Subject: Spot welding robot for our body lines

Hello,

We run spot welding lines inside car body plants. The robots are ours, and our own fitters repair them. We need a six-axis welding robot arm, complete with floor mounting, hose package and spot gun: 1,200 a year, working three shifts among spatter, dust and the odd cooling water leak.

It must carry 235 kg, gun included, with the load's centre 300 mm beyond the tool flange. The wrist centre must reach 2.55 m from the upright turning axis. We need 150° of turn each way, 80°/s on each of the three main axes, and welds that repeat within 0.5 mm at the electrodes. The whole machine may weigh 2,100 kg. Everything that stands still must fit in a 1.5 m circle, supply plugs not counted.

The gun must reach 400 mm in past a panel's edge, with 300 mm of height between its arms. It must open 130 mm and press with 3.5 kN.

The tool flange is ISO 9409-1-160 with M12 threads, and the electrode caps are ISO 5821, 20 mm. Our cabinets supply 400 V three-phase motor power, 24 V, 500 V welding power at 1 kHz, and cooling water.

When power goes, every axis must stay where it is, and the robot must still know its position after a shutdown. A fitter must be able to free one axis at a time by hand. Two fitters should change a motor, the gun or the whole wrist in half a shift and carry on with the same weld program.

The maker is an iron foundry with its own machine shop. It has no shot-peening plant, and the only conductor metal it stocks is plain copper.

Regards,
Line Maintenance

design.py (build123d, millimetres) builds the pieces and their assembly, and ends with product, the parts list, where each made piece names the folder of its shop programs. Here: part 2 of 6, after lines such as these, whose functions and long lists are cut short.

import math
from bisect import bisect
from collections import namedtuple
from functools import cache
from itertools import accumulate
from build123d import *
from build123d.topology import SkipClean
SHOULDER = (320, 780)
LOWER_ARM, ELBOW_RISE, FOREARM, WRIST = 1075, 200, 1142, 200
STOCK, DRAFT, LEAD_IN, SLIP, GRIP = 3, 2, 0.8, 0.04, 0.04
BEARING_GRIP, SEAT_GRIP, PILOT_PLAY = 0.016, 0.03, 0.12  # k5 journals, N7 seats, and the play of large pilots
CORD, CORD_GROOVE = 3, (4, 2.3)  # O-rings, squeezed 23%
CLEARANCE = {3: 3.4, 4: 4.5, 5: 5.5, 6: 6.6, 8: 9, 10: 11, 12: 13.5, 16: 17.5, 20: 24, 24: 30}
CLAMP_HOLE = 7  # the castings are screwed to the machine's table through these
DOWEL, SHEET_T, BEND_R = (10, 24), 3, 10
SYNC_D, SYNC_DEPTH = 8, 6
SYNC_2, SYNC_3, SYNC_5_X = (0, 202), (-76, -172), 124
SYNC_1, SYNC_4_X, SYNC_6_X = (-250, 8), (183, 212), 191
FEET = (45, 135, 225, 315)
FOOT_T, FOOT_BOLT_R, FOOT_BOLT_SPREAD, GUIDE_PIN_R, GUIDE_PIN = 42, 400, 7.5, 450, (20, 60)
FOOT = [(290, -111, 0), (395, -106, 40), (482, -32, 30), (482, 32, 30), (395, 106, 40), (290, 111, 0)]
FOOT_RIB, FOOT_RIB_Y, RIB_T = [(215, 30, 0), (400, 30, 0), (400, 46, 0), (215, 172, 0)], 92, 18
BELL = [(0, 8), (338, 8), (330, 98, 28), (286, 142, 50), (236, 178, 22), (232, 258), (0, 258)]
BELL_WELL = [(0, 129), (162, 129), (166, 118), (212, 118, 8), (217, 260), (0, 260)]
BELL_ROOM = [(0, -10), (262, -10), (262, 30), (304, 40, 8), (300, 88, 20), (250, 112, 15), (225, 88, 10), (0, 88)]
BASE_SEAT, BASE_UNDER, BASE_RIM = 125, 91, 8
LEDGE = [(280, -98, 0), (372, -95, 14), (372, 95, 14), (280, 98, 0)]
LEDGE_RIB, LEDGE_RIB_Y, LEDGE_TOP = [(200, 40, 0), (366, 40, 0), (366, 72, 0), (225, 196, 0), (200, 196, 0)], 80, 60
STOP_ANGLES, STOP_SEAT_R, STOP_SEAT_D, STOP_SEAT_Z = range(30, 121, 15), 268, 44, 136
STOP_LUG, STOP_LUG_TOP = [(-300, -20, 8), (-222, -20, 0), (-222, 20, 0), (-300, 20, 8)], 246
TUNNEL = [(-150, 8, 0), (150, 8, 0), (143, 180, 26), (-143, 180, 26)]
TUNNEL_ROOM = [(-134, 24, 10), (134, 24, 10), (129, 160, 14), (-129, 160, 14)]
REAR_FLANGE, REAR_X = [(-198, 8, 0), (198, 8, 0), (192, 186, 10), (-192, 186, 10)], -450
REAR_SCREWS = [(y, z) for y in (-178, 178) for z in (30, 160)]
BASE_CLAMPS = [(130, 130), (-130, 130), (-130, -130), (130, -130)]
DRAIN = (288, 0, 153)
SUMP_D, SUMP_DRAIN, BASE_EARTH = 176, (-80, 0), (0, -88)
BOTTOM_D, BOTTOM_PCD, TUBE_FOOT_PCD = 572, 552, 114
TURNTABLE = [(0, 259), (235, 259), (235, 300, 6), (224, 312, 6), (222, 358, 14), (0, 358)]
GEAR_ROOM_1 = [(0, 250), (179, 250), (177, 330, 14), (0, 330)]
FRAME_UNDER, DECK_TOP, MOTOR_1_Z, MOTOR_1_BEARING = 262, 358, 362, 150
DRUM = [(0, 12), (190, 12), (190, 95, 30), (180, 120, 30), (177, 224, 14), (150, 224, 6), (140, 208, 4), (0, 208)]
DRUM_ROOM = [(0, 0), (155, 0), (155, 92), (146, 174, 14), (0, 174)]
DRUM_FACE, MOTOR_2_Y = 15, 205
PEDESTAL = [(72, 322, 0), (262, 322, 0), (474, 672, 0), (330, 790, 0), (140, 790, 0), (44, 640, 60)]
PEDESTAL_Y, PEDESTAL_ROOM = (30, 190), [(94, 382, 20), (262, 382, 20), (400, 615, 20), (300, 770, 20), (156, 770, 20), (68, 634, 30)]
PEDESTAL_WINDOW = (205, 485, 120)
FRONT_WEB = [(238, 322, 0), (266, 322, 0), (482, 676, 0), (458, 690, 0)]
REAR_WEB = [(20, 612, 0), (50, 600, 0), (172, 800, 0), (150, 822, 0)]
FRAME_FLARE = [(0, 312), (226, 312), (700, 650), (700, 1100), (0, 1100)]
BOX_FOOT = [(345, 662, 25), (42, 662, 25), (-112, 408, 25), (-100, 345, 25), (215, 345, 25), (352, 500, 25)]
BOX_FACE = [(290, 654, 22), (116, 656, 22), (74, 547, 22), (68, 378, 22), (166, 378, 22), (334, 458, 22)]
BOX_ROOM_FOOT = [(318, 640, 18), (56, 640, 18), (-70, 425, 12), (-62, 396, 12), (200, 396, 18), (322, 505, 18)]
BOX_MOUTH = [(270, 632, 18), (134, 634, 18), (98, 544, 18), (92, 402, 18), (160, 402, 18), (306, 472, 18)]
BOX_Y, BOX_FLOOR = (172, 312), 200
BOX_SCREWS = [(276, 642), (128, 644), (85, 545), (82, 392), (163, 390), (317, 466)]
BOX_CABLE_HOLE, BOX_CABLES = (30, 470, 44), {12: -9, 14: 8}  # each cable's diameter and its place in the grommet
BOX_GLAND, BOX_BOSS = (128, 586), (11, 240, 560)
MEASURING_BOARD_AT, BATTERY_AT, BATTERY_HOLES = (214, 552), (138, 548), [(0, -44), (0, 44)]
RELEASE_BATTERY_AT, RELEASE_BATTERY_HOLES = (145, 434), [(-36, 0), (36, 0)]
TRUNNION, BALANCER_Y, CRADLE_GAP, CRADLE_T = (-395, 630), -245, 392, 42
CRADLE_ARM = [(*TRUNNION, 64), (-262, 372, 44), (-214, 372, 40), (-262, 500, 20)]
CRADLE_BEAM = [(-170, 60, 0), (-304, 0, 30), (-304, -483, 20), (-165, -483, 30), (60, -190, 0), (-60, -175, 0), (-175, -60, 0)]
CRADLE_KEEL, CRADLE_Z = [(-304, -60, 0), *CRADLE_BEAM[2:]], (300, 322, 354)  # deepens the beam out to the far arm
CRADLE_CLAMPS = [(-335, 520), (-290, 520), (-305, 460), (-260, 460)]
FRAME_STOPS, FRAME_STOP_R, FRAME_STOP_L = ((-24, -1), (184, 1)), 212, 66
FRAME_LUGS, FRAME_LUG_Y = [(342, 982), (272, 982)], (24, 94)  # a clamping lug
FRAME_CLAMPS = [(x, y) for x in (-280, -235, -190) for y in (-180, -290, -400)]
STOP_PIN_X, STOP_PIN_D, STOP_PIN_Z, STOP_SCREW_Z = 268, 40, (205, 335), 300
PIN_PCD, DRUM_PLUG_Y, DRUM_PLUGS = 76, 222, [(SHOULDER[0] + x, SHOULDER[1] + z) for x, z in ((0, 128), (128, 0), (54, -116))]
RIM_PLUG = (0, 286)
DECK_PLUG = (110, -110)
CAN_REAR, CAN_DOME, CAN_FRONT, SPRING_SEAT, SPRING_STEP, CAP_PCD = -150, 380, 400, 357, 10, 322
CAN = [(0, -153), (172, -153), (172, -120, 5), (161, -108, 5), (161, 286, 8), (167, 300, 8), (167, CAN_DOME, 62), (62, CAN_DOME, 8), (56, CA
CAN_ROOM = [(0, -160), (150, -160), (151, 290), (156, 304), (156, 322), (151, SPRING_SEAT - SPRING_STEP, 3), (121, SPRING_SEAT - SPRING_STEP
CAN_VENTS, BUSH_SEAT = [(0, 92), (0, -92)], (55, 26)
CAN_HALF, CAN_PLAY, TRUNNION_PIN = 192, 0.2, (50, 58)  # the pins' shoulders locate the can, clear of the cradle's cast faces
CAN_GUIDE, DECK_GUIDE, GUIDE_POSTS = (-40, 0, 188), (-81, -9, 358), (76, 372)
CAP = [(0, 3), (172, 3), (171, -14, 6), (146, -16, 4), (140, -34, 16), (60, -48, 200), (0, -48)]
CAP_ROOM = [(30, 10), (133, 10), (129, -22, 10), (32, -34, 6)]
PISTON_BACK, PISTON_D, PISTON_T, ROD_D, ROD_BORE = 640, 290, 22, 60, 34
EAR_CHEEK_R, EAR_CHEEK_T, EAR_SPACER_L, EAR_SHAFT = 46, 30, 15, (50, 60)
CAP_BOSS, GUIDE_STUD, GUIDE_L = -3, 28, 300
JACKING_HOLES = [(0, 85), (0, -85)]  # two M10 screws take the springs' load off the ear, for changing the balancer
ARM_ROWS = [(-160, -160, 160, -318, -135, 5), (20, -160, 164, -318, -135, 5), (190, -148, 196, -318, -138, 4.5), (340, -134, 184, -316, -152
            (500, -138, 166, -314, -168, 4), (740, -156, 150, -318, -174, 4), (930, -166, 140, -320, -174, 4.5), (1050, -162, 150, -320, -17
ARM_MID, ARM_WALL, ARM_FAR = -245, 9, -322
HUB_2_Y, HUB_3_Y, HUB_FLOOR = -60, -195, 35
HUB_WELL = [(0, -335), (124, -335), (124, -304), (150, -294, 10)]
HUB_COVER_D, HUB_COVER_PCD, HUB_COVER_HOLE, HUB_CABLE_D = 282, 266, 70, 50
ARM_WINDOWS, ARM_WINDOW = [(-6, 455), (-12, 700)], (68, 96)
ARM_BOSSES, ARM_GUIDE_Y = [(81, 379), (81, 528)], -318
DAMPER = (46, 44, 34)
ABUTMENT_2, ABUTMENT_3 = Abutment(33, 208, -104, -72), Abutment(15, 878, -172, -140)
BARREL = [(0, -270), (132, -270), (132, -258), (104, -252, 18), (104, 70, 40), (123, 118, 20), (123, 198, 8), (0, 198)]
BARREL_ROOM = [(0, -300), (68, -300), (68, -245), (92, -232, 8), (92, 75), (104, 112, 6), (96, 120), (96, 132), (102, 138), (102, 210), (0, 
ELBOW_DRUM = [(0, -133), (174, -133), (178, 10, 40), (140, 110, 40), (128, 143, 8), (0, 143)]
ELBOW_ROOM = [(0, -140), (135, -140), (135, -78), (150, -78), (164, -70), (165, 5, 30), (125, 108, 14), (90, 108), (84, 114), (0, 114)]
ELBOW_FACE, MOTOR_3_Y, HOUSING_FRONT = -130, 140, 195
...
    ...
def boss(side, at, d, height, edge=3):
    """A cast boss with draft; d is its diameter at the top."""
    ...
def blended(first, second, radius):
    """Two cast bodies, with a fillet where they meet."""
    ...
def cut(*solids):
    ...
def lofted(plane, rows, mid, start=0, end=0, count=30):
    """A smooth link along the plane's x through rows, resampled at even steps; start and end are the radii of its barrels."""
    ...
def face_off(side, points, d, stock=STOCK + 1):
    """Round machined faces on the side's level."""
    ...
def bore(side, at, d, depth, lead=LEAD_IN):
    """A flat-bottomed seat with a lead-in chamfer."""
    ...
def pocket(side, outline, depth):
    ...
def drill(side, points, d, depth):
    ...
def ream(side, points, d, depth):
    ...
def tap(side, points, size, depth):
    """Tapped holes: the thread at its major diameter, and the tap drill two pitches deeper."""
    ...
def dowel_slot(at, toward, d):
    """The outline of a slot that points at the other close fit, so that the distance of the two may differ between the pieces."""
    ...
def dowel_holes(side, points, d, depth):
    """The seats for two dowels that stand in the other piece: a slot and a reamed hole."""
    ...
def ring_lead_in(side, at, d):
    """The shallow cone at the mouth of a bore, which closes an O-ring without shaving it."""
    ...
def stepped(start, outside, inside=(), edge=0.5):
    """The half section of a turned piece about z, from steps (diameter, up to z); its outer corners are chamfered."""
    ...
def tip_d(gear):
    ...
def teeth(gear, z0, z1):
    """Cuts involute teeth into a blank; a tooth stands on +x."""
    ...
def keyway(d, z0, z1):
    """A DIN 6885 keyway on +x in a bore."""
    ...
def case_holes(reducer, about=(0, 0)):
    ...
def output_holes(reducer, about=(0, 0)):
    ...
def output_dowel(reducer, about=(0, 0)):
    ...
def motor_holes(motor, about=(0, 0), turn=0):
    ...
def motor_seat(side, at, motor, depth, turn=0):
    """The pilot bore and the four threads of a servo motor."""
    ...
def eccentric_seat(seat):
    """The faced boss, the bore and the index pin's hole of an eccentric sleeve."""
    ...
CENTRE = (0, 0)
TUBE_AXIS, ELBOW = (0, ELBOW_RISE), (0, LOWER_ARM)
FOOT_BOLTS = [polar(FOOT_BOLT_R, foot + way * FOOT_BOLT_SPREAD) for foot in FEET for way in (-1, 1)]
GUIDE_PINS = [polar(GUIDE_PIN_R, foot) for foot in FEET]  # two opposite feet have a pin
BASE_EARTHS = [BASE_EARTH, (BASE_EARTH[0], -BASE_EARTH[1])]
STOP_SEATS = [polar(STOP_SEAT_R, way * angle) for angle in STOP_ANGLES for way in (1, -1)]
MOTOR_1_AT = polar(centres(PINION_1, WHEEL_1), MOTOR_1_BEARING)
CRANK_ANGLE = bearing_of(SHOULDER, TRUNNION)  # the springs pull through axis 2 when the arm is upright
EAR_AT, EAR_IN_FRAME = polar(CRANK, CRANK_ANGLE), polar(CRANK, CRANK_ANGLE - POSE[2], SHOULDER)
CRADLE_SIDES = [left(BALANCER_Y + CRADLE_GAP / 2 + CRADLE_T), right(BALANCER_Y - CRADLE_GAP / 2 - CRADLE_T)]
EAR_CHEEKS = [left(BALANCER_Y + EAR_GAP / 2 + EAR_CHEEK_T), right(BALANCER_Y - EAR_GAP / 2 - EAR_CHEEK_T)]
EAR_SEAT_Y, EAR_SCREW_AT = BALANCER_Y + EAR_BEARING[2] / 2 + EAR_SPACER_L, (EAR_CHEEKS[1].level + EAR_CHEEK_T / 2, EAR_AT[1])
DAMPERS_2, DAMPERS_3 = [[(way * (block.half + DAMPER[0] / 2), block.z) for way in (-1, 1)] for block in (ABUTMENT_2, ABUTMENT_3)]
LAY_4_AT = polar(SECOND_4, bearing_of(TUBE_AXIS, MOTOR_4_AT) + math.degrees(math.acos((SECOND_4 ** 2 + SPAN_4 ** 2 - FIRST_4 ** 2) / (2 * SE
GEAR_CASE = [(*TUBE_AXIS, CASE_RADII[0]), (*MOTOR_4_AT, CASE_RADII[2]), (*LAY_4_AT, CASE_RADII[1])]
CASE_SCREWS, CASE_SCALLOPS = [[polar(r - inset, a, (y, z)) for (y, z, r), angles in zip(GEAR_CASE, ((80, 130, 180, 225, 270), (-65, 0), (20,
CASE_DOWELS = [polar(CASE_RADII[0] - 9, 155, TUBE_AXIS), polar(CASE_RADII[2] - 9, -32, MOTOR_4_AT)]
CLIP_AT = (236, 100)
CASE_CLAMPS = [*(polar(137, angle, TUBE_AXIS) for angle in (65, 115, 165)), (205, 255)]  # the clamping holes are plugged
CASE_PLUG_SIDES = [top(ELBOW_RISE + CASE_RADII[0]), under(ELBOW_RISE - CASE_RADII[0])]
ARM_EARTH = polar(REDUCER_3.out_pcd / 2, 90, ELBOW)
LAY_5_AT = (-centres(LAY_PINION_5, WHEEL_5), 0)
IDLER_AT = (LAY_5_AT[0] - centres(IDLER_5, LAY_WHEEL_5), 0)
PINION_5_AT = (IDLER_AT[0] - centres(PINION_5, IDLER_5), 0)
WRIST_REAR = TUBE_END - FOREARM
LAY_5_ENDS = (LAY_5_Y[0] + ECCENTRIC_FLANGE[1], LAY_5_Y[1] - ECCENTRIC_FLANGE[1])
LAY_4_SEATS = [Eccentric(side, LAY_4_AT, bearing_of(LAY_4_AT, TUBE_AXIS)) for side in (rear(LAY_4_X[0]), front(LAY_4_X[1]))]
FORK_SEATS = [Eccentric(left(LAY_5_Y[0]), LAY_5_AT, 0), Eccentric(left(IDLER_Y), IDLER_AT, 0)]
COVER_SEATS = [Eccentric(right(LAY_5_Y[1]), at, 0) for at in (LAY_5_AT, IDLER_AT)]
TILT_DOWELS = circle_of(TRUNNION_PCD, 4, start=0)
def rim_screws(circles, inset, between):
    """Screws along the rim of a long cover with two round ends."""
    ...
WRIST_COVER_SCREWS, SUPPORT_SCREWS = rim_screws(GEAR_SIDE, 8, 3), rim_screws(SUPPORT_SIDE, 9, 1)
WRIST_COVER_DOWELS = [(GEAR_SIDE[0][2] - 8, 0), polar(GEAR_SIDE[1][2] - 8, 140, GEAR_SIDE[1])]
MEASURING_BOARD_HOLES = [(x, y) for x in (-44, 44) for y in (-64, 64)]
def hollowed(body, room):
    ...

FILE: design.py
@cache
def base_body():
    with BuildPart() as body:
        add(spun(top(0), BELL, seam=180))
        for angle in FEET:
            add(slab(top(-STOCK), corners(FOOT), FOOT_T + 2 * STOCK, 6, DRAFT).rotate(Axis.Z, angle))
            add([slab(left(y - RIB_T / 2), corners(FOOT_RIB), RIB_T, 5, both=True).rotate(Axis.Z, angle) for y in (-FOOT_RIB_Y, FOOT_RIB_Y)])
        add(slab(top(BASE_RIM), corners(LEDGE), LEDGE_TOP - BASE_RIM, 6, DRAFT))
        add([slab(left(y - RIB_T / 2), corners(LEDGE_RIB), RIB_T, 5, both=True) for y in (-LEDGE_RIB_Y, LEDGE_RIB_Y)])
        add(boss(front(215), DRAIN[1:], 46, DRAIN[0] - 215))  # drain of the dry well round gearbox 1
        add(slab(rear(-170), corners(TUNNEL), -170 - REAR_X - 10))
        add(slab(front(REAR_X), corners(REAR_FLANGE), 22))
        add(slab(top(170), corners(STOP_LUG), STOP_LUG_TOP - 170, 4, DRAFT))
    return body.part


@cache
def base_room():
    tunnel = slab(rear(-270), corners(TUNNEL_ROOM), -270 - REAR_X + 10)
    seats = [rod(top(STOP_SEAT_Z), at, STOP_SEAT_D, 42) for at in STOP_SEATS]
    return [spun(top(0), BELL_WELL), spun(top(0), BELL_ROOM), tunnel, rod(top(80), CENTRE, TUBE_SEAL[0] - 2 * STOCK, 60), *seats]


def make_base():
    """Bell on four feet, with the seat of gearbox 1, the seats of the movable stops and the cable tunnel."""
    with BuildPart() as base:
        add(hollowed(base_body(), base_room()))
        face_off(under(0), [polar(375, angle) for angle in FEET], 316)
        face_off(under(BASE_UNDER), [CENTRE], 290)
        bore(under(BASE_UNDER), CENTRE, TUBE_SEAL[0] + 2 + 2 * CORD_GROOVE[0], CORD_GROOVE[1], 0)
        bore(under(BASE_UNDER + CORD_GROOVE[1]), CENTRE, TUBE_SEAL[0] + 2, 37)
        bore(top(BASE_SEAT + 4), CENTRE, REDUCER_1.out_d + PILOT_PLAY, 4)
        bore(top(BASE_SEAT), CENTRE, SUMP_D, 4, 0)
        face_off(top(FOOT_T), FOOT_BOLTS, 48)
        drill(top(FOOT_T), FOOT_BOLTS, CLEARANCE[24], FOOT_T)
        ream(top(FOOT_T + STOCK), GUIDE_PINS, GUIDE_PIN[0], FOOT_T + STOCK + 1)
        ream(top(STOP_LUG_TOP), [SYNC_1], SYNC_D, 2 * SYNC_DEPTH)
        tap(top(STOP_SEAT_Z), STOP_SEATS, 12, 16)
        drill(under(BASE_UNDER), output_holes(REDUCER_1), CLEARANCE[16], BASE_SEAT - BASE_UNDER)
        pocket(top(BASE_SEAT), dowel_slot(*output_dowel(REDUCER_1), CENTRE, DOWEL[0]), 13)
        tap(under(BASE_UNDER), circle_of(TUBE_FOOT_PCD, 4) + BASE_EARTHS, 6, 14)
        tap(under(BASE_UNDER), [SUMP_DRAIN], 10, BASE_SEAT - BASE_UNDER)
        tap(under(BASE_RIM), circle_of(BOTTOM_PCD, 4, start=0), 6, 13)
        tap(rear(REAR_X), REAR_SCREWS, 6, 13)
        tap(front(DRAIN[0]), [DRAIN[1:]], 20, 18)
        drill(front(DRAIN[0]), [DRAIN[1:]], 12, 79)
        drill(top(118), BASE_CLAMPS, CLAMP_HOLE, 30)
    return base.part


def box_loft(foot, face, y0, y1):
    return Solid.make_loft([sketch(left(y), corners(outline)).outer_wire() for outline, y in ((foot, y0), (face, y1))], ruled=True)


@cache
def frame_body():
    with BuildPart() as stand:
        add(slab(left(PEDESTAL_Y[0]), corners(PEDESTAL), PEDESTAL_Y[1] - PEDESTAL_Y[0]))
        add(slab(left(20), corners(FRONT_WEB), 198, 9, both=True))
        add(slab(left(150), corners(REAR_WEB), 80, 9, both=True))
        add(slab(left(180), oblong(330, 458, 640, 660), 34, 6))
        add(spun(top(0), FRAME_FLARE, seam=270), mode=Mode.INTERSECT)
    with BuildPart() as body:
        add(spun(top(0), TURNTABLE, seam=270))
        add(stand.part)
        add(box_loft(BOX_FOOT, BOX_FACE, BOX_Y[0], BOX_Y[1] + STOCK))
        add(spun(left(0), DRUM, SHOULDER, seam=90))
        add(slab(top(318), oblong(-90, 96, -89, 89, 16), MOTOR_1_Z + STOCK - 318, 6, both=True).moved(Pos(*MOTOR_1_AT) * Rot(0, 0, MOTOR_1_BEARING)))
        add(boss(top(350), CENTRE, 134, MOTOR_1_Z - 1 - 350))
        add(slab(top(FRAME_UNDER - STOCK), belt([(STOP_PIN_X, 0, 32), (215, 0, 24)]), 100, 10))
        add([slab(top(z), corners(outline), CRADLE_Z[2] - z) for z, outline in zip(CRADLE_Z, (CRADLE_KEEL, CRADLE_BEAM))])
        for side in CRADLE_SIDES:
            add(slab(side.sunk(CRADLE_T - 2), belt(CRADLE_ARM), CRADLE_T - 4, 12, both=True))
            add(boss(side.sunk(CRADLE_T), TRUNNION, 100, CRADLE_T + STOCK, 1))
        for angle, away in FRAME_STOPS:  # the lower arm's dampers meet these just past the ends of axis 2
            nose = polar(FRAME_STOP_R, angle, SHOULDER)
            tail = polar(FRAME_STOP_L, angle + 90 * away, nose)
            add(slab(left(22), belt([(*nose, 24), (*tail, 24), (*polar(140, angle + 13 * away, SHOULDER), 60)][::away]), 46, 8, both=True))
            add(slab(right(30), belt([(*nose, 21.4), (*tail, 21.4)]), 126, 6, DRAFT))
        add(slab(left(FRAME_LUG_Y[0]), belt([(*FRAME_LUGS[0], 12), (*FRAME_LUGS[1], 12), (240, 925, 20), (390, 930, 20)]), FRAME_LUG_Y[1] - FRAME_LUG_Y[0], 3, both=True))
        add([boss(left(200), at, 30, DRUM_PLUG_Y - 200) for at in DRUM_PLUGS])  # oil plugs
        add(boss(rear(60), BOX_BOSS[1:], 26, 60 - BOX_BOSS[0]))
    return body.part


@cache
def frame_room():
    pedestal = slab(left(PEDESTAL_Y[0] + 24), corners(PEDESTAL_ROOM), PEDESTAL_Y[1] - PEDESTAL_Y[0] - 48, 10, both=True) - rod(left(0), SHOULDER, 370, 200)
    return [spun(top(0), GEAR_ROOM_1), spun(left(0), DRUM_ROOM, SHOULDER), pedestal, rod(left(20), PEDESTAL_WINDOW, PEDESTAL_WINDOW[2], 50),
            box_loft(BOX_ROOM_FOOT, BOX_MOUTH, BOX_FLOOR, BOX_Y[1] - 16) + slab(left(BOX_Y[1] - 16), corners(BOX_MOUTH), 24), rod(left(160), BOX_CABLE_HOLE, BOX_CABLE_HOLE[2], 45),
            rod(left(170), SHOULDER, MAIN_MOTOR.pilot - 2 * STOCK, 50), rod(top(320), CENTRE, 98, 60), rod(top(278), MOTOR_1_AT, 84, 92)]


def make_frame():
    """Turntable with the cheek of axis 2, the board cavity and the balancer's cradle."""
    with BuildPart() as frame:
        add(hollowed(frame_body(), frame_room()))
        face_off(under(FRAME_UNDER), [CENTRE], 476)
        face_off(under(FRAME_UNDER), [(STOP_PIN_X, 0)], 100)
        bore(under(FRAME_UNDER), CENTRE, REDUCER_1.body_d + PILOT_PLAY, 15)
        bore(under(FRAME_UNDER), (STOP_PIN_X, 0), STOP_PIN_D, STOP_PIN_Z[1] - FRAME_UNDER)
        bore(under(GEAR_ROOM_1[-1][1]), CENTRE, TUBE_SEAL[1], TUBE_SEAL[2] + 1)
        pocket(top(MOTOR_1_Z + STOCK + 1), [[polar(math.hypot(*p), bearing_of(CENTRE, p) + MOTOR_1_BEARING, MOTOR_1_AT) for p in run] for run in oblong(-116, 120, -90, 90, 33)], STOCK + 1)
        face_off(right(DRUM_FACE), [SHOULDER], 381)
        bore(right(DRUM_FACE), SHOULDER, REDUCER_2.body_d + PILOT_PLAY, 68)
        face_off(left(MOTOR_2_Y), [SHOULDER], 222)
        face_off(left(MOTOR_2_Y), motor_holes(MAIN_MOTOR, SHOULDER), 44)
        pocket(left(BOX_Y[1] + STOCK + 1), oblong(50, 350, 360, 672, 14), STOCK + 1)
        for side in CRADLE_SIDES:
            face_off(side, [TRUNNION], 110)
            bore(side, TRUNNION, TRUNNION_PIN[1], CRADLE_T + 1)
            tap(side, circle_of(PIN_PCD, 4, TRUNNION), 8, 18)
        motor_seat(top(MOTOR_1_Z), MOTOR_1_AT, MAIN_MOTOR, 7, MOTOR_1_BEARING)
        motor_seat(left(MOTOR_2_Y), SHOULDER, MAIN_MOTOR, 32)
        tap(under(FRAME_UNDER), case_holes(REDUCER_1), 16, 28)
        tap(right(DRUM_FACE), case_holes(REDUCER_2, SHOULDER), 12, 24)
        tap(left(BOX_Y[1]), BOX_SCREWS, 6, 12)
        tap(left(BOX_FLOOR), shifted(MEASURING_BOARD_HOLES, MEASURING_BOARD_AT) + shifted(BATTERY_HOLES, BATTERY_AT) + shifted(RELEASE_BATTERY_HOLES, RELEASE_BATTERY_AT), 3, 8)
        tap(left(DRUM_PLUG_Y), DRUM_PLUGS, 16, 53)
        tap(front(STOP_PIN_X + 32), [(0, STOP_SCREW_Z)], 8, 16)
        tap(top(DECK_TOP), [DECK_GUIDE], 12, 17)
        tap(top(DECK_TOP), [DECK_PLUG], 16, 32)
        tap(left(TURNTABLE[1][0]), [RIM_PLUG], 16, 18)
        drill(left(TURNTABLE[1][0]), [RIM_PLUG], 10, 60)
        ream(top(CRADLE_Z[2]), [SYNC_1], SYNC_D, CRADLE_Z[2] - CRADLE_Z[1] + 1)
        ream(right(FRAME_LUG_Y[0]), shifted([SYNC_2], SHOULDER), SYNC_D, FRAME_LUG_Y[1] - FRAME_LUG_Y[0] + 1)
        drill(top(CRADLE_Z[2]), FRAME_CLAMPS, CLAMP_HOLE, CRADLE_Z[2] - CRADLE_Z[0])
        drill(right(FRAME_LUG_Y[0]), FRAME_LUGS, CLAMP_HOLE, FRAME_LUG_Y[1] - FRAME_LUG_Y[0])
        for side in CRADLE_SIDES:
            drill(side.sunk(2), CRADLE_CLAMPS, CLAMP_HOLE, CRADLE_T - 4)
    return frame.part


ARM_PLANE = Plane((0, 0, 0), x_dir=(0, 0, 1), z_dir=(0, 1, 0))


@cache
def lower_arm_body():
    with BuildPart() as body:
        add(lofted(ARM_PLANE, ARM_ROWS, ARM_MID, 160, 157, 40))
        add(spun(left(0), [(0, ARM_FAR - STOCK), (146, ARM_FAR - STOCK), (162, -296, 20), (162, -130, 30), (152, HUB_2_Y + 4), (0, HUB_2_Y + 4)], seam=-90))
        add(spun(left(0), [(0, ARM_FAR - STOCK), (146, ARM_FAR - STOCK), (165, -296, 20), (165, -180), (0, -180)], ELBOW, seam=90))
        add(slab(left(-190), corners([(-96, 110, 20), (130, 110, 20), (140, 280, 24), (-84, 290, 24)]), ABUTMENT_2.seat_y + STOCK + 190, 10, 6))
        add(slab(left(-200), oblong(-88, 68, 842, 915, 16), ABUTMENT_3.seat_y + STOCK + 200, 2, DRAFT))
        for half, z, seat, high in (ABUTMENT_2, ABUTMENT_3):
            add(slab(left(seat - 5), oblong(-half - STOCK - 1, half + STOCK + 1, z - 29, z + DAMPER[1] / 2, 4), high - seat + 5, 2, DRAFT))
        for cheek in EAR_CHEEKS:  # fork for the balancer's ear
            add(slab(cheek.sunk(EAR_CHEEK_T), belt([(*EAR_AT, EAR_CHEEK_R), (*polar(80, CRANK_ANGLE), 76)]), EAR_CHEEK_T, 4, both=True))
        add(boss(right(EAR_SEAT_Y + 8), EAR_AT, EAR_SHAFT[0] + 2, 8 + STOCK, 1))
        add([boss(side, at, 24, height) for at in ARM_BOSSES for side, height in ((left(ARM_MID), 92 - (at[1] - 379) / 10), (right(ARM_MID), ARM_MID - ARM_GUIDE_Y))])
        add([boss(left(-200), (-x, z), 24, 47 - (z - ARM_BOSSES[0][1]) / 10) for x, z in ARM_BOSSES])
    return body.part


@cache
def lower_arm_room():
    rows = [(z, x0 + ARM_WALL + 4, x1 - ARM_WALL - 4, y0 + ARM_WALL, y1 - ARM_WALL, n) for z, x0, x1, y0, y1, n in ARM_ROWS[1:-1]]
    with BuildPart() as inside:
        add(lofted(ARM_PLANE, rows, ARM_MID, count=14))
        cut(rod(left(-340), CENTRE, 318, 300), rod(left(-340), ELBOW, 318, 300), rod(left(-212), ELBOW, 480, 100))
        cut(*(rod(left(-340), at, 26, 300) for at in ARM_BOSSES))
    hubs = [spun(left(0), [*HUB_WELL, (floor, y - HUB_FLOOR - STOCK, 10), (72, y - HUB_FLOOR - STOCK, 4), (66, y - 12, 8), (0, y - 12)], at)
            for at, y, floor in ((CENTRE, HUB_2_Y, 145), (ELBOW, HUB_3_Y, 148))]
    ways = [rod(top(z), (0, -268), HUB_CABLE_D, 90) for z in (90, LOWER_ARM - 180)]
    return [inside.part, rod(left(HUB_3_Y + 4 + STOCK), ELBOW, 352, 24), *hubs, *ways, *(slab(left(-210), slot(at, *ARM_WINDOW), 70) for at in ARM_WINDOWS)]


def make_lower_arm():
    """Hollow arm with a screw well behind each gearbox, two core windows and the seats and abutments of the dampers."""
    with BuildPart() as arm:
        add(hollowed(lower_arm_body(), lower_arm_room()))
        face_off(left(HUB_3_Y + 4), [ELBOW], 346)
        for at, y, reducer, well in ((CENTRE, HUB_2_Y, REDUCER_2, 244), (ELBOW, HUB_3_Y, REDUCER_3, 224)):
            bore(left(y + 4), at, reducer.out_d + PILOT_PLAY, 4)
            face_off(right(ARM_FAR), [at], 304)
            face_off(right(y - HUB_FLOOR), [at], well)
            drill(left(y), output_holes(reducer, at), CLEARANCE[16], HUB_FLOOR)
            pocket(left(y), dowel_slot(*output_dowel(reducer, at), at, DOWEL[0]), 13)
            tap(right(ARM_FAR), circle_of(HUB_COVER_PCD, 4, at), 6, 13)
        for block, dampers, (x0, x1, z0, z1) in ((ABUTMENT_2, DAMPERS_2, (-104, 150, 162, 296)), (ABUTMENT_3, DAMPERS_3, (-100, 80, 830, 925))):
            for a, b in ((x0, -block.half), (block.half, x1)):
                pocket(left(block.top_y), oblong(a, b, z0, z1, 12), block.top_y - block.seat_y)
            tap(left(block.seat_y), dampers, 12, 22)
        ream(left(ABUTMENT_2.top_y), [SYNC_2], SYNC_D, 2 * SYNC_DEPTH)
        ream(left(ABUTMENT_3.seat_y), shifted([SYNC_3], ELBOW), SYNC_D, SYNC_DEPTH)
        bore(EAR_CHEEKS[1], EAR_AT, EAR_SHAFT[1], EAR_CHEEK_T + 1)
        face_off(right(EAR_SEAT_Y), [EAR_AT], EAR_SHAFT[1] - 2)  # through the outer cheek's bore
        bore(EAR_CHEEKS[0], EAR_AT, EAR_BEARING[0], EAR_CHEEKS[0].level - EAR_SEAT_Y + 1)
        tap(rear(EAR_AT[0] - EAR_CHEEK_R), [EAR_SCREW_AT], 8, 20)
        for side in (left(-152), right(ARM_GUIDE_Y)):
            drill(side, ARM_BOSSES, CLAMP_HOLE, 85)
        tap(right(ARM_GUIDE_Y), ARM_BOSSES, 12, 17)
        tap(right(HUB_3_Y - HUB_FLOOR), [ARM_EARTH], 6, 14)
    return arm.part


@cache
def arm_housing_body():
    start, end, reach = ELBOW_STOP
    with BuildPart() as body:
        add(blended(spun(front(0), BARREL, TUBE_AXIS, seam=90), spun(left(0), ELBOW_DRUM, seam=90), 10))
        add(slab(front(CASE_SPLIT - STOCK), belt(GEAR_CASE), CASE_FRONT - CASE_SPLIT + STOCK, 22))
        add(slab(front(CASE_SPLIT + 6), oblong(MOTOR_4_AT[0] - 63, MOTOR_4_AT[0] + CASE_RADII[2] + 1, MOTOR_4_AT[1] - 63, MOTOR_4_AT[1] + 63, 16), MOTOR_4_X + STOCK - CASE_SPLIT - 6))
        add(slab(left(-20), corners([(-262, 44), (-150, -60), (-100, 130), (-262, 130)]), 40, 10, both=True))  # gusset
        add([boss(side, at, 44, BRACKET_Y + STOCK - 20) for at in BRACKET_PADS for side in (left(20), right(-20))])
        add(slab(left(10), belt([(*ELBOW_LUG, 24), (-55, -125, 44)]), 30, 6, both=True))  # calibration lug
        add(slab(right(-58), oblong(150, reach, -10, 68, 6), 70, 3, both=True))
        add([boss(right(y), polar(202, angle), 44, y + CASE_RADII[0]) for angle, y in ((start + 7, -110), (end - 7, -80))])  # stops of axis 3
    return body.part


@cache
def arm_housing_room():
    elbow = spun(left(0), ELBOW_ROOM, seam=90) - rod(front(-200), TUBE_AXIS, 206, 400) - rod(front(70), TUBE_AXIS, 236, 140)
    case = slab(front(CASE_SPLIT - 10), belt(GEAR_CASE, -CASE_WALL), CASE_FLOOR - CASE_SPLIT + 10, 3) - boss(rear(CASE_FLOOR + 5), LAY_4_AT, ECCENTRIC_BOSS, 5 + STOCK, 1)
    return [spun(front(0), BARREL_ROOM, TUBE_AXIS), elbow, case, rod(left(100), CENTRE, MAIN_MOTOR.pilot - 2 * STOCK, 50),
            rod(front(CASE_FLOOR - 5), MOTOR_4_AT, 66, 70)]

def make_arm_housing():
    """Barrel for the forearm's bearings, on the drum of axis 3, with the gear case of axis 4 at its rear."""
    with BuildPart() as housing:
        add(hollowed(arm_housing_body(), arm_housing_room()))
        face_off(right(ELBOW_FACE), [CENTRE], 352)
        bore(right(ELBOW_FACE), CENTRE, REDUCER_3.body_d + PILOT_PLAY, 55)
        face_off(left(MOTOR_3_Y), [CENTRE], 264)
        for side in (left(BRACKET_Y), right(-BRACKET_Y)):
            face_off(side, BRACKET_PADS, 50)
            tap(side, BRACKET_PADS, 10, 19)
        face_off(front(HOUSING_FRONT), [TUBE_AXIS], 252)
        bore(front(HOUSING_FRONT), TUBE_AXIS, FRONT_BEARING[1] - SEAT_GRIP, HOUSING_FRONT - FRONT_BEARING_X)
        pocket(front(MOTOR_4_X + STOCK + 1), oblong(MOTOR_3_Y + 1, MOTOR_4_AT[0] + 165, MOTOR_4_AT[1] - 85, MOTOR_4_AT[1] + 85, 33), STOCK + 1)
        pocket(rear(CASE_SPLIT - STOCK - 1), belt(GEAR_CASE, 4), STOCK + 1)
        bore(rear(CASE_FLOOR), TUBE_AXIS, REAR_BEARING[1] - SEAT_GRIP, REAR_BEARING_X + REAR_BEARING[2] - CASE_FLOOR)
        eccentric_seat(LAY_4_SEATS[0])
        motor_seat(left(MOTOR_3_Y), CENTRE, MAIN_MOTOR, 28)
        motor_seat(front(MOTOR_4_X), MOTOR_4_AT, WRIST_MOTOR, 7)
        tap(right(ELBOW_FACE), case_holes(REDUCER_3), 12, 24)
        tap(rear(CASE_SPLIT), CASE_SCREWS, 8, 18)
        ream(rear(CASE_SPLIT), CASE_DOWELS, 6, 9)
        ream(left(40), [SYNC_3], SYNC_D, 31)
        ream(right(-BARREL[-2][0]), [(SYNC_4_X[0], ELBOW_RISE)], SYNC_D, SYNC_DEPTH)
        drill(left(40), ELBOW_LUG_HOLES, CLAMP_HOLE, 30)
        drill(left(-58), ELBOW_CLAMPS, CLAMP_HOLE, 70)
        tap(rear(CASE_FLOOR), CASE_CLAMPS, 8, CASE_FRONT - CASE_FLOOR + 3)
        tap(left(MOTOR_3_Y), ELBOW_PLUGS, 16, 37)
        for side in CASE_PLUG_SIDES:
            tap(side, [CASE_PLUG], 16, CASE_WALL + 5)
    return housing.part


@cache
def gear_cover_body():
    with BuildPart() as body:
        add(slab(rear(CASE_SPLIT + STOCK), belt(GEAR_CASE), CASE_SPLIT + STOCK - CASE_BACK + -4, 18, DRAFT))
        add(boss(rear(CASE_BACK + 10), TUBE_AXIS, 122, 10))
        add(boss(rear(CASE_BACK + 10), LAY_4_AT, ECCENTRIC_BOSS, 10))
    return body.part


@cache
def gear_cover_room():
    dish = slab(rear(CASE_SPLIT + 10), belt(GEAR_CASE, -CASE_WALL), 38, 10, DRAFT)
    bosses = ((LAY_4_AT, ECCENTRIC_BOSS, LAY_4_X[1] + STOCK), (MOTOR_4_AT, 56, PINION_BEARING_X), (TUBE_AXIS, 122, CASE_BACK + 18), (CLIP_AT, 26, CASE_BACK + 28))
    return [dish - [boss(front(CASE_BACK), at, d, x - CASE_BACK) for at, d, x in bosses], boss(rear(CASE_BACK + 30), TUBE_AXIS, 86, 36),
            boss(rear(CASE_SPLIT), MOTOR_4_AT, 33, 28), boss(rear(CASE_SPLIT), LAY_4_AT, ECCENTRIC_D - 8, 28)]


def make_gear_cover():
    """Dished cover of the gear case, with the seats of the outer bearings of lay shaft and pinion, and the forearm's rear seal."""
    with BuildPart() as cover:
        add(hollowed(gear_cover_body(), gear_cover_room()))
        pocket(front(CASE_SPLIT + STOCK + 1), belt(GEAR_CASE, 4), STOCK + 1)
        eccentric_seat(LAY_4_SEATS[1])
        bore(front(PINION_BEARING_X), MOTOR_4_AT, PINION_BEARING[1] - BEARING_GRIP, PINION_BEARING[2])
        bore(front(CASE_BACK + 18), TUBE_AXIS, REAR_SEAL[1], REAR_SEAL[2] + 1)
        face_off(rear(CASE_SPLIT - 16), CASE_SCALLOPS, 22, 24)
        drill(front(CASE_SPLIT), CASE_SCREWS, CLEARANCE[8], 16)
        dowel_holes(front(CASE_SPLIT), CASE_DOWELS, 6, 9)
        tap(rear(CASE_BACK + 4), [CLIP_AT], 8, 15)
    return cover.part


@cache
def wrist_housing_body():
    plane = Plane((0, 0, 0), x_dir=(1, 0, 0), z_dir=(0, 1, 0))
    with BuildPart() as body:
        add(lofted(plane, WRIST_ROWS, 0, end=110))
        add(spun(front(0), [(0, WRIST_REAR - STOCK), (106, WRIST_REAR - STOCK), (106, -496, 8), (92, -478), (0, -478)], seam=30))
        add(slab(right(GEAR_SPLIT + STOCK), belt(GEAR_SIDE), 110, 30))
        add(slab(left(SUPPORT_Y - STOCK), belt(SUPPORT_SIDE), 90))
        add(slab(left(112), belt([(SYNC_5_X, 0, 10), (106, 0, 14)]), 30, 3, both=True))  # calibration lug
        cut(slab(top(-150), oblong(FORK_ROOT, 200, -FORK_GAP, FORK_GAP, 25), 300))
    return body.part


@cache
def wrist_housing_room():
    seats = [boss(left(120), seat.at, ECCENTRIC_BOSS, seat.side.level + STOCK - 120, 1) - rod(left(110), PINION_5_AT, PINION_SEAL[1] + 13, 60) for seat in FORK_SEATS]
    gears = slab(right(GEAR_SPLIT + 10), belt(GEAR_SIDE, -GEAR_SIDE_WALL), GEAR_SPLIT + 10 - GEAR_FLOOR, 3) - seats
    cables = slab(left(SUPPORT_Y - 10), belt(SUPPORT_SIDE, -17), SUPPORT_FLOOR - SUPPORT_Y + 10, 3)
    inside = Solid.make_loft([sketch(front(x), oblong(-y, y, -z, z, radius)).outer_wire() for x, y, z, radius in GEARBOX_ROOM], ruled=True)
    return [spun(front(0), WRIST_ROOM), inside, gears, cables, rod(right(-60), (-285, 0), 50, 80), rod(front(-460), (-72, 0), 26, 75),
            rod(left(-140), CENTRE, TILT_SEAL[1] - 2 * STOCK, 280), rod(left(80), PINION_5_AT, 40, 50), boss(left(90), (IDLER_AT[0] - 4, 0), 30, 38, 6),
            boss(right(IDLER_Y + 10), IDLER_AT, ECCENTRIC_D - 8, 10 + LAY_BEARING[2] - STOCK)]


def make_wrist_housing():
    """Fork with the gear train of axis 5 in its left cheek and the cable way to axis 6 in its right."""
    with BuildPart() as wrist:
        add(hollowed(wrist_housing_body(), wrist_housing_room()))
        face_off(rear(WRIST_REAR), [CENTRE], 220)
        bore(rear(WRIST_REAR), CENTRE, TUBE_PILOT, 18)
        face_off(rear(GEARBOX_X), [CENTRE], 168)
        bore(rear(GEARBOX_X), CENTRE, 104, 28, 0)
        pocket(left(GEAR_SPLIT + STOCK + 1), belt(GEAR_SIDE, 4), STOCK + 1)
        pocket(right(SUPPORT_Y - STOCK - 1), belt(SUPPORT_SIDE, 4), STOCK + 1)
        for side in (left(GEAR_FLOOR), right(SUPPORT_FLOOR)):
            bore(side, CENTRE, TILT_BEARING[1] - SEAT_GRIP, 16)
            bore(side.sunk(16), CENTRE, TILT_SEAL[1], 14)
        for seat in FORK_SEATS:
            eccentric_seat(seat)
        bore(left(GEAR_FLOOR), PINION_5_AT, PINION_SEAL[1], PINION_SEAL[2] + 1)
        tap(rear(WRIST_REAR), circle_of(TUBE_PCD, 12), 10, 22)
        ream(rear(WRIST_REAR), [(TUBE_PCD / 2, 0)], DOWEL[0], 13)
        tap(rear(GEARBOX_X), motor_holes(WRIST_MOTOR), 8, 16)
        ream(rear(GEARBOX_X), [BEVEL_DOWEL], 6, 9)
        ream(left(142), [(SYNC_5_X, 0)], SYNC_D, 31)
        tap(left(GEAR_SPLIT), WRIST_COVER_SCREWS, 6, 14)
        ream(left(GEAR_SPLIT), WRIST_COVER_DOWELS, 6, 9)
        tap(right(SUPPORT_Y), SUPPORT_SCREWS, 6, 13)
        drill(right(SUPPORT_FLOOR), WRIST_CLAMPS, CLAMP_HOLE, 30)
        tap(left(GEAR_FLOOR), WRIST_CLAMPS, 8, 32)
    return wrist.part


@cache
def wrist_cover_body():
    return slab(left(GEAR_SPLIT - STOCK), belt(GEAR_SIDE), GEAR_COVER_Y - GEAR_SPLIT + STOCK, 16, DRAFT)


@cache
def wrist_cover_room():
    seats = ((LAY_5_AT, ECCENTRIC_BOSS), (IDLER_AT, ECCENTRIC_BOSS), (PINION_5_AT, ECCENTRIC_BOSS - 8))
    with BuildPart() as dish:
        add(slab(left(GEAR_SPLIT - 10), belt(GEAR_SIDE, -GEAR_SIDE_WALL), GEAR_COVER_Y - GEAR_SPLIT + 2, 8, DRAFT))
        cut(*(boss(right(GEAR_COVER_Y), at, d, GEAR_COVER_Y - LAY_5_Y[1] + STOCK) for at, d in seats))
        cut(*(boss(right(GEAR_COVER_Y), at, 36, 16) for at in WRIST_PLUGS))
    return [dish.part, *(boss(left(LAY_5_Y[1] - 10), at, d - 28, 10 + LAY_BEARING[2] - STOCK) for at, d in seats)]


def make_wrist_cover():
    """Long dished cover that carries the outer bearings of the wrist's three gear shafts."""
    with BuildPart() as cover:
        add(hollowed(wrist_cover_body(), wrist_cover_room()))
        pocket(right(GEAR_SPLIT - STOCK - 1), belt(GEAR_SIDE, 4), STOCK + 1)
        for seat in COVER_SEATS:
            eccentric_seat(seat)
        face_off(right(LAY_5_Y[1]), [PINION_5_AT], ECCENTRIC_BOSS - 2)
        bore(right(LAY_5_Y[1]), PINION_5_AT, LAY_BEARING[1] - SEAT_GRIP, LAY_BEARING[2])
        bore(right(LAY_5_Y[1] + LAY_BEARING[2]), PINION_5_AT, LAY_RELIEF, 2, 0)
        face_off(left(GEAR_SPLIT + 20), rim_screws(GEAR_SIDE, 4, 3), 19, GEAR_COVER_Y - GEAR_SPLIT - 19)
        drill(right(GEAR_SPLIT), WRIST_COVER_SCREWS, CLEARANCE[6], 20)
        dowel_holes(right(GEAR_SPLIT), WRIST_COVER_DOWELS, 6, 9)
        tap(left(GEAR_COVER_Y), WRIST_PLUGS, 16, 20)
    return cover.part


@cache
def tilt_housing_body():
    with BuildPart() as body:
        add(spun(front(0), TILT, seam=90))
        add([boss(side, CENTRE, 124, TILT_Y + STOCK - 20) for side in (left(20), right(-20))])
        add([slab(front(104), belt([(*at, 11), (0.8 * at[0], 0.8 * at[1], 18)]), 18, 3, both=True) for at in TILT_LUGS])
    return body.part


@cache
def tilt_housing_room():
    return [spun(front(0), TILT_ROOM), rod(right(-40), CENTRE, 40, 70), boss(left(40), CENTRE, 48, 40, 8)]


def make_tilt_housing():
    """Holds motor and gearbox of axis 6, between the two trunnions of axis 5."""
    with BuildPart() as tilt:
        add(hollowed(tilt_housing_body(), tilt_housing_room()))
        face_off(front(TILT_FRONT), [CENTRE], 196)
        bore(front(TILT_FRONT), CENTRE, REDUCER_6.body_d + PILOT_PLAY / 2, 38)
        face_off(rear(TILT_REAR), [CENTRE], 162)
        face_off(rear(MOTOR_6_X), [CENTRE], 120)
        bore(front(96), CENTRE, DISC_MOTOR.pilot, 30, 0)
        ring_lead_in(rear(MOTOR_6_X), CENTRE, DISC_MOTOR.pilot)
        tap(rear(MOTOR_6_X), motor_holes(DISC_MOTOR), 6, 13)
        for side in (left(TILT_Y), right(-TILT_Y)):
            face_off(side, [CENTRE], 132)
            bore(side, CENTRE, TILT_BEARING[0], TILT_Y - TILT_SEAT)
            tap(side.sunk(TILT_Y - TILT_SEAT), circle_of(TRUNNION_PCD, 8), 10, 19)
        ream(left(TILT_SEAT), TILT_DOWELS, TILT_DOWEL[0], TILT_DOWEL[1] / 2 + 1)
        ream(left(TILT[-2][0]), [(SYNC_5_X, 0)], SYNC_D, SYNC_DEPTH)
        tap(front(TILT_FRONT), case_holes(REDUCER_6), 8, 16)
        tap(rear(TILT_REAR), circle_of(TILT_PCD, 4, start=0), 6, 14)
        drill(front(122), TILT_LUGS, CLAMP_HOLE, 18)
    return tilt.part


@cache
def motor_cover_body():
    return spun(top(0), [(0, -STOCK), (77, -STOCK), (75, 38, 12), (0, 38)])


@cache
def motor_cover_room():
    return [spun(top(0), [(0, -10), (61, -10), (59, 31, 8), (0, 31)])]


def make_motor_cover():
    """Cup over the plugs of motor 6."""
    screws = circle_of(TILT_PCD, 4, start=0)
    with BuildPart() as cover:
        add(hollowed(motor_cover_body(), motor_cover_room()))
        face_off(under(0), [CENTRE], 162)
        face_off(top(20), circle_of(TILT_PCD + 8, 4, start=0), 19, 19)
        drill(under(0), screws, CLEARANCE[6], 20)
    return cover.part


@cache
def balancer_housing_body():
    with BuildPart() as body:
        add(spun(front(0), CAN, seam=-60))
        add([boss(side, CENTRE, 114, CAN_HALF + STOCK - 150) for side in (left(150), right(-150))])
        add(boss(top(150), CAN_GUIDE, 40, CAN_GUIDE[2] - 150))
    return body.part


@cache
def balancer_housing_room():
    seats = [rod(side.sunk(BUSH_SEAT[1] - STOCK), CENTRE, BUSH_SEAT[0] - 2 * STOCK, BUSH_SEAT[1] + STOCK) for side in (left(CAN_HALF), right(-CAN_HALF))]
    return [spun(front(0), CAN_ROOM), *seats]


def make_balancer_housing():
    """Spring can with two trunnion bosses; the springs bear on its front wall."""
    with BuildPart() as can:
        add(hollowed(balancer_housing_body(), balancer_housing_room()))
        face_off(rear(CAN_REAR), [CENTRE], CAP_PCD + 30)
        face_off(front(CAN_FRONT), [CENTRE], 120)
        bore(front(CAN_FRONT), CENTRE, ROD_D + 10, CAN_FRONT - SPRING_SEAT + 4)
        for side in (left(CAN_HALF), right(-CAN_HALF)):
            face_off(side, [CENTRE], 122)
            bore(side, CENTRE, *BUSH_SEAT)
        tap(rear(CAN_REAR), circle_of(CAP_PCD, 8), 8, 18)
        tap(top(CAN_GUIDE[2]), [CAN_GUIDE], 12, 17)
        drill(front(CAN_DOME), CAN_VENTS, CLAMP_HOLE, 28)
    return can.part


@cache
def balancer_cap_body():
    return spun(top(0), CAP)


@cache
def balancer_cap_room():
    return [spun(top(0), CAP_ROOM), spun(top(0), [(0, 10), (50, 10), (50, CAP_BOSS + STOCK), (7, CAP_BOSS + STOCK), (5.5, -34), (0, -34)])]


def make_balancer_cap():
    """Domed rear cap, which carries the guide rod."""
    with BuildPart() as cap:
        add(hollowed(balancer_cap_body(), balancer_cap_room()))
        face_off(top(0), [CENTRE], CAP_PCD + 30)
        face_off(top(CAP_BOSS), [CENTRE], 70)
        face_off(under(-11), circle_of(CAP_PCD, 8), 16, 6)
        drill(top(0), circle_of(CAP_PCD, 8), CLEARANCE[8], 12)
        tap(top(CAP_BOSS), [CENTRE], 20, GUIDE_STUD + 4)
        face_off(under(-40), JACKING_HOLES, 20, 7)
        tap(under(-40), JACKING_HOLES, 10, 16)
    return cap.part


# ---------------------------------------------------------------- turned pieces, about their own z

def keyseat(d, z0, z1, depth):
    """The round-ended seat of a DIN 6885 key, on +x."""
    pocket(front(d / 2 + 1), slot((0, (z0 + z1) / 2), KEYS[d][0], z1 - z0), depth + 1)


def forearm_bosses():
    """The rim of the hatch and the two oval pads ahead of it."""
    pads = [slab(right(-78), slot((0, x), width, length), high - 78, 1.5) for x, length, width, high in TUBE_PADS]
    return [slab(right(-60), corners([(u, HATCH_X + x, r) for x, u, r in HATCH]), HATCH_Y + STOCK - 60), *pads]


def forearm_room():
    return [spun(top(0), TUBE_ROOM), slab(right(-50), slot((0, HATCH_X), *HATCH_WINDOW[::-1]), 70)]


def forearm_casting():
    ends = [TUBE_START - 2, *(z - STOCK for _, z in TUBE_STEPS[:-1]), TUBE_SKIN[0][1] - STOCK]
    radii = accumulate((round(d / 2) + STOCK for d, _ in TUBE_STEPS), max)
    shaft = dict.fromkeys(p for r, z0, z1 in zip(radii, ends, ends[1:]) for p in ((r, z0), (r, z1)))
    neck, rim, nose = TUBE_END - TUBE_FLANGE_T - STOCK, TUBE_FLANGE_D / 2 + STOCK, TUBE_END + 3 + STOCK
    outside = [(0, ends[0]), *shaft, (TUBE_SKIN[0][0], ends[-1]), *TUBE_SKIN[1:-1], (TUBE_SKIN[-1][0], neck), (rim, neck), (rim, nose), (0, nose)]
    return hollowed(spun(top(0), outside) + forearm_bosses(), forearm_room())


def make_forearm():
    """Hollow shaft of axis 4: bearing seats and gear seat at the rear, the cast skin with its hatch, and the wrist flange."""
    with BuildPart() as tube:
        revolve(stepped(TUBE_START, TUBE_STEPS + [(2 * TUBE_SKIN[0][0], TUBE_SKIN[0][1] + 0.4)], edge=1), Axis.Z)
        add(spun(top(0), [(0, TUBE_SKIN[0][1]), *TUBE_SKIN, (0, TUBE_SKIN[-1][1])]))
        revolve(stepped(TUBE_END - TUBE_FLANGE_T, [(TUBE_FLANGE_D, TUBE_END), (TUBE_PILOT - PILOT_PLAY, TUBE_END + 3)]), Axis.Z)
        add(forearm_bosses())
        cut(*forearm_room())
        pocket(right(-HATCH_Y - STOCK - 1), slot((0, HATCH_X), 120, 250), STOCK + 1)
        keyseat(WHEEL_4_SEAT, *TUBE_KEY, 6)
        tap(right(-HATCH_Y), [(u, HATCH_X + x) for x, u in HATCH_SCREWS], 5, 9)
        drill(top(TUBE_END), circle_of(TUBE_PCD, 12), CLEARANCE[10], TUBE_FLANGE_T)
        ream(top(TUBE_END), [(0, -TUBE_PCD / 2)], DOWEL[0], TUBE_FLANGE_T + 1)
        ream(left(TUBE_SKIN[0][0]), [(0, SYNC_4_X[1])], SYNC_D, SYNC_DEPTH)
    return tube.part


def make_cable_tube():
    """Stands in the hollow of gearbox 1 and keeps the harness off the turning gear."""
    with BuildPart() as tube:
        revolve(stepped(BASE_UNDER - 6, [(130, BASE_UNDER), (TUBE_SEAL[0] + 2 - 3 * SLIP, BASE_UNDER + 12), (TUBE_SEAL[0], MOTOR_1_Z + 6)], [(80, MOTOR_1_Z + 6)], 1), Axis.Z)
        drill(under(BASE_UNDER - 6), circle_of(TUBE_FOOT_PCD, 4), CLEARANCE[6], 6)
    return tube.part


def make_stop_pin():
    with BuildPart() as pin:
        revolve(stepped(STOP_PIN_Z[0], [(STOP_PIN_D + 6, FRAME_UNDER), (STOP_PIN_D - SLIP, STOP_PIN_Z[1] - 2)], edge=1.5), Axis.Z)
    return pin.part


def make_pinion_1():
    """Keyed on the shaft of motor 1, whose flange lies on z = 0."""
    end, shoulder = -MAIN_MOTOR.reach - 2, -MAIN_MOTOR.shoulder
    with BuildPart() as pinion:
        revolve(stepped(end, [(tip_d(PINION_1), end + 32), (50, shoulder)], [(MAIN_MOTOR.shaft, shoulder)]), Axis.Z)
        keyway(MAIN_MOTOR.shaft, end, shoulder)
        teeth(PINION_1, end, end + 32)
    return pinion.part


def make_wheel_1():
    """Centre gear, screwed to the hollow input of gearbox 1."""
    with BuildPart() as wheel:
        revolve(stepped(0, [(tip_d(WHEEL_1), 28)], [(138, 3), (102, 15), (240, 28)]), Axis.Z)
        drill(top(15), circle_of(WHEEL_1_PCD, 8), CLEARANCE[8], 12)
        teeth(WHEEL_1, 0, 28)
    return wheel.part


def make_pinion_4():
    """Slid and keyed on the shaft of motor 4, whose flange lies on z = 0, and held by a screw through its middle; its tip runs in a bearing in the gear cover."""
    tip, end, shoulder = PINION_BEARING_X - MOTOR_4_X, LAY_4_X[0] - MOTOR_4_X - 26, -WRIST_MOTOR.shoulder
    with BuildPart() as pinion:
        revolve(stepped(tip - PINION_BEARING[2], [(PINION_JOURNAL, tip + 1), (16.5, end), (tip_d(PINION_4), end + 23), (16.5, -39), (36, shoulder)],
                        [(6, -34), (WRIST_MOTOR.shaft, shoulder)]), Axis.Z)
        keyway(WRIST_MOTOR.shaft, -31, shoulder)
        teeth(PINION_4, end, end + 23)
    return pinion.part


def lay_shaft(pinion, seat, face, length, bearing):
    """A pinion cut on its shaft, with the keyed seat of a wheel above z = 0 and a journal at each end."""
    journal, collar, width = bearing[0] + BEARING_GRIP, bearing[0] + 6, bearing[2]
    shoulder = [(collar, 1)] if seat.d > collar else []
    with BuildPart() as shaft:
        revolve(stepped(-width, [(journal, 0), *shoulder, (seat.d + seat.shrink, seat.length), (tip_d(pinion), seat.length + face), (collar, length), (journal, length + width)]), Axis.Z)
        keyseat(seat.d, *seat.key, 4)
        teeth(pinion, seat.length, seat.length + face)
    return shaft.part


def lay_wheel(gear, seat, start, face):
    """The wheel that is shrunk and keyed on a lay shaft."""
    hub = [(seat.d + 15, seat.length)] if start + face < seat.length else []
    with BuildPart() as wheel:
        revolve(stepped(start, [(tip_d(gear), start + face), *hub], [(seat.d, seat.length)]), Axis.Z)
        keyway(seat.d, start, seat.length)
        teeth(gear, start, start + face)
    return wheel.part


def make_lay_shaft_4():
    return lay_shaft(LAY_PINION_4, LAY_SEAT_4, WHEEL_4_FACE + 4, LAY_4_X[0] - LAY_4_X[1], LAY_BEARING)


def make_lay_wheel_4():
    return lay_wheel(LAY_WHEEL_4, LAY_SEAT_4, 5, 20)


def make_lay_shaft_5():
    return lay_shaft(LAY_PINION_5, LAY_SEAT_5, WHEEL_5_FACE + 3, LAY_5_ENDS[1] - LAY_5_ENDS[0], WIDE_LAY_BEARING)


def make_lay_wheel_5():
    return lay_wheel(LAY_WHEEL_5, LAY_SEAT_5, 2, MIDDLE_5_FACE)


def make_eccentric_sleeve():
    """Carries a gear shaft's bearing off its centre; its flange bears on z = 0, and one hole further moves the shaft 0.03 at most."""
    (flange_d, flange_t), end = ECCENTRIC_FLANGE, 0.5 - LAY_BEARING[2]
    with BuildPart() as bush:
        revolve(stepped(end, [(ECCENTRIC_D + BEARING_GRIP, 0), (flange_d, flange_t)], [(LAY_BEARING[1] - 0.5, flange_t)], LEAD_IN), Axis.Z)
        cut(rod(top(end), (ECCENTRIC_THROW, 0), LAY_BEARING[1] - SEAT_GRIP, flange_t - end))
        ream(top(flange_t), circle_of(INDEX_PCD, INDEX_HOLES, start=0), INDEX_HOLE_D, flange_t + 1)
    return bush.part


def make_wheel_4():
    """Shrunk on the forearm. The lock nut is drawn up while the wheel is warm, and through its hub preloads the rear bearing."""
    end, face = REAR_BEARING_X - WHEEL_4_HUB, LAY_4_X[0] - LAY_SEAT_4.length - 2
    with BuildPart() as wheel:
        revolve(stepped(face - WHEEL_4_FACE, [(tip_d(WHEEL_4), face), (WHEEL_4_HUB_D, REAR_BEARING_X - 3), (124, REAR_BEARING_X)], [(240, end), (WHEEL_4_SEAT, REAR_BEARING_X)]), Axis.Z)
        keyway(WHEEL_4_SEAT, end, REAR_BEARING_X)
        drill(top(face), circle_of(190, 8), 40, face - end)
        teeth(WHEEL_4, face - WHEEL_4_FACE, face)
    return wheel.part


def make_pinion_5():
    """Keyed in the hollow output of the right-angle gearbox; its key passes through the seal with 1.5 to spare."""
    outer, face = LAY_5_Y[1], LAY_5_ENDS[1] - 2
    with BuildPart() as shaft:
        revolve(stepped(BEVEL_KEY[0] - 6, [(BEVEL_BORE - SLIP / 2, 47), (PINION_SEAL[0], face - PINION_5_FACE), (tip_d(PINION_5), face), (26, outer), (LAY_JOURNAL, outer + LAY_BEARING[2])], edge=1), Axis.Z)
        keyseat(BEVEL_BORE, *BEVEL_KEY, 4)
        teeth(PINION_5, face - PINION_5_FACE, face)
    return shaft.part


def make_idler_5():
    """Idler with its own journals. Its sleeves set its mesh with the lay wheel, and it is picked by tooth thickness to suit the pinion."""
    journal, width, outer, face = LAY_JOURNAL, LAY_BEARING[2], LAY_5_Y[1], LAY_5_ENDS[1] - 2
    with BuildPart() as idler:
        revolve(stepped(IDLER_Y - width, [(journal, IDLER_Y), (26, face - MIDDLE_5_FACE), (tip_d(IDLER_5), face), (26, outer), (journal, outer + width)]), Axis.Z)
        teeth(IDLER_5, face - MIDDLE_5_FACE, face)
    return idler.part


def make_wheel_5():
    """Gear rim of axis 5, in one piece with the left trunnion; four dowels pass its torque to the tilt housing."""
    shoulder, end = GEAR_FLOOR + 4, GEAR_FLOOR + 5 + WHEEL_5_FACE
    with BuildPart() as wheel:
        revolve(stepped(TILT_SEAT, [(TILT_BEARING[0] - SLIP, TILT_Y + 1), (TILT_JOURNAL, shoulder), (112, shoulder + 1), (tip_d(WHEEL_5), end)],
                        [(14, TRUNNION_FACE), (94, end)]), Axis.Z)
        drill(under(TILT_SEAT), circle_of(TRUNNION_PCD, 8), CLEARANCE[10], TRUNNION_FACE - TILT_SEAT)
        ream(under(TILT_SEAT), TILT_DOWELS, TILT_DOWEL[0], TRUNNION_FACE - TILT_SEAT)
        teeth(WHEEL_5, shoulder + 1, end)
    return wheel.part
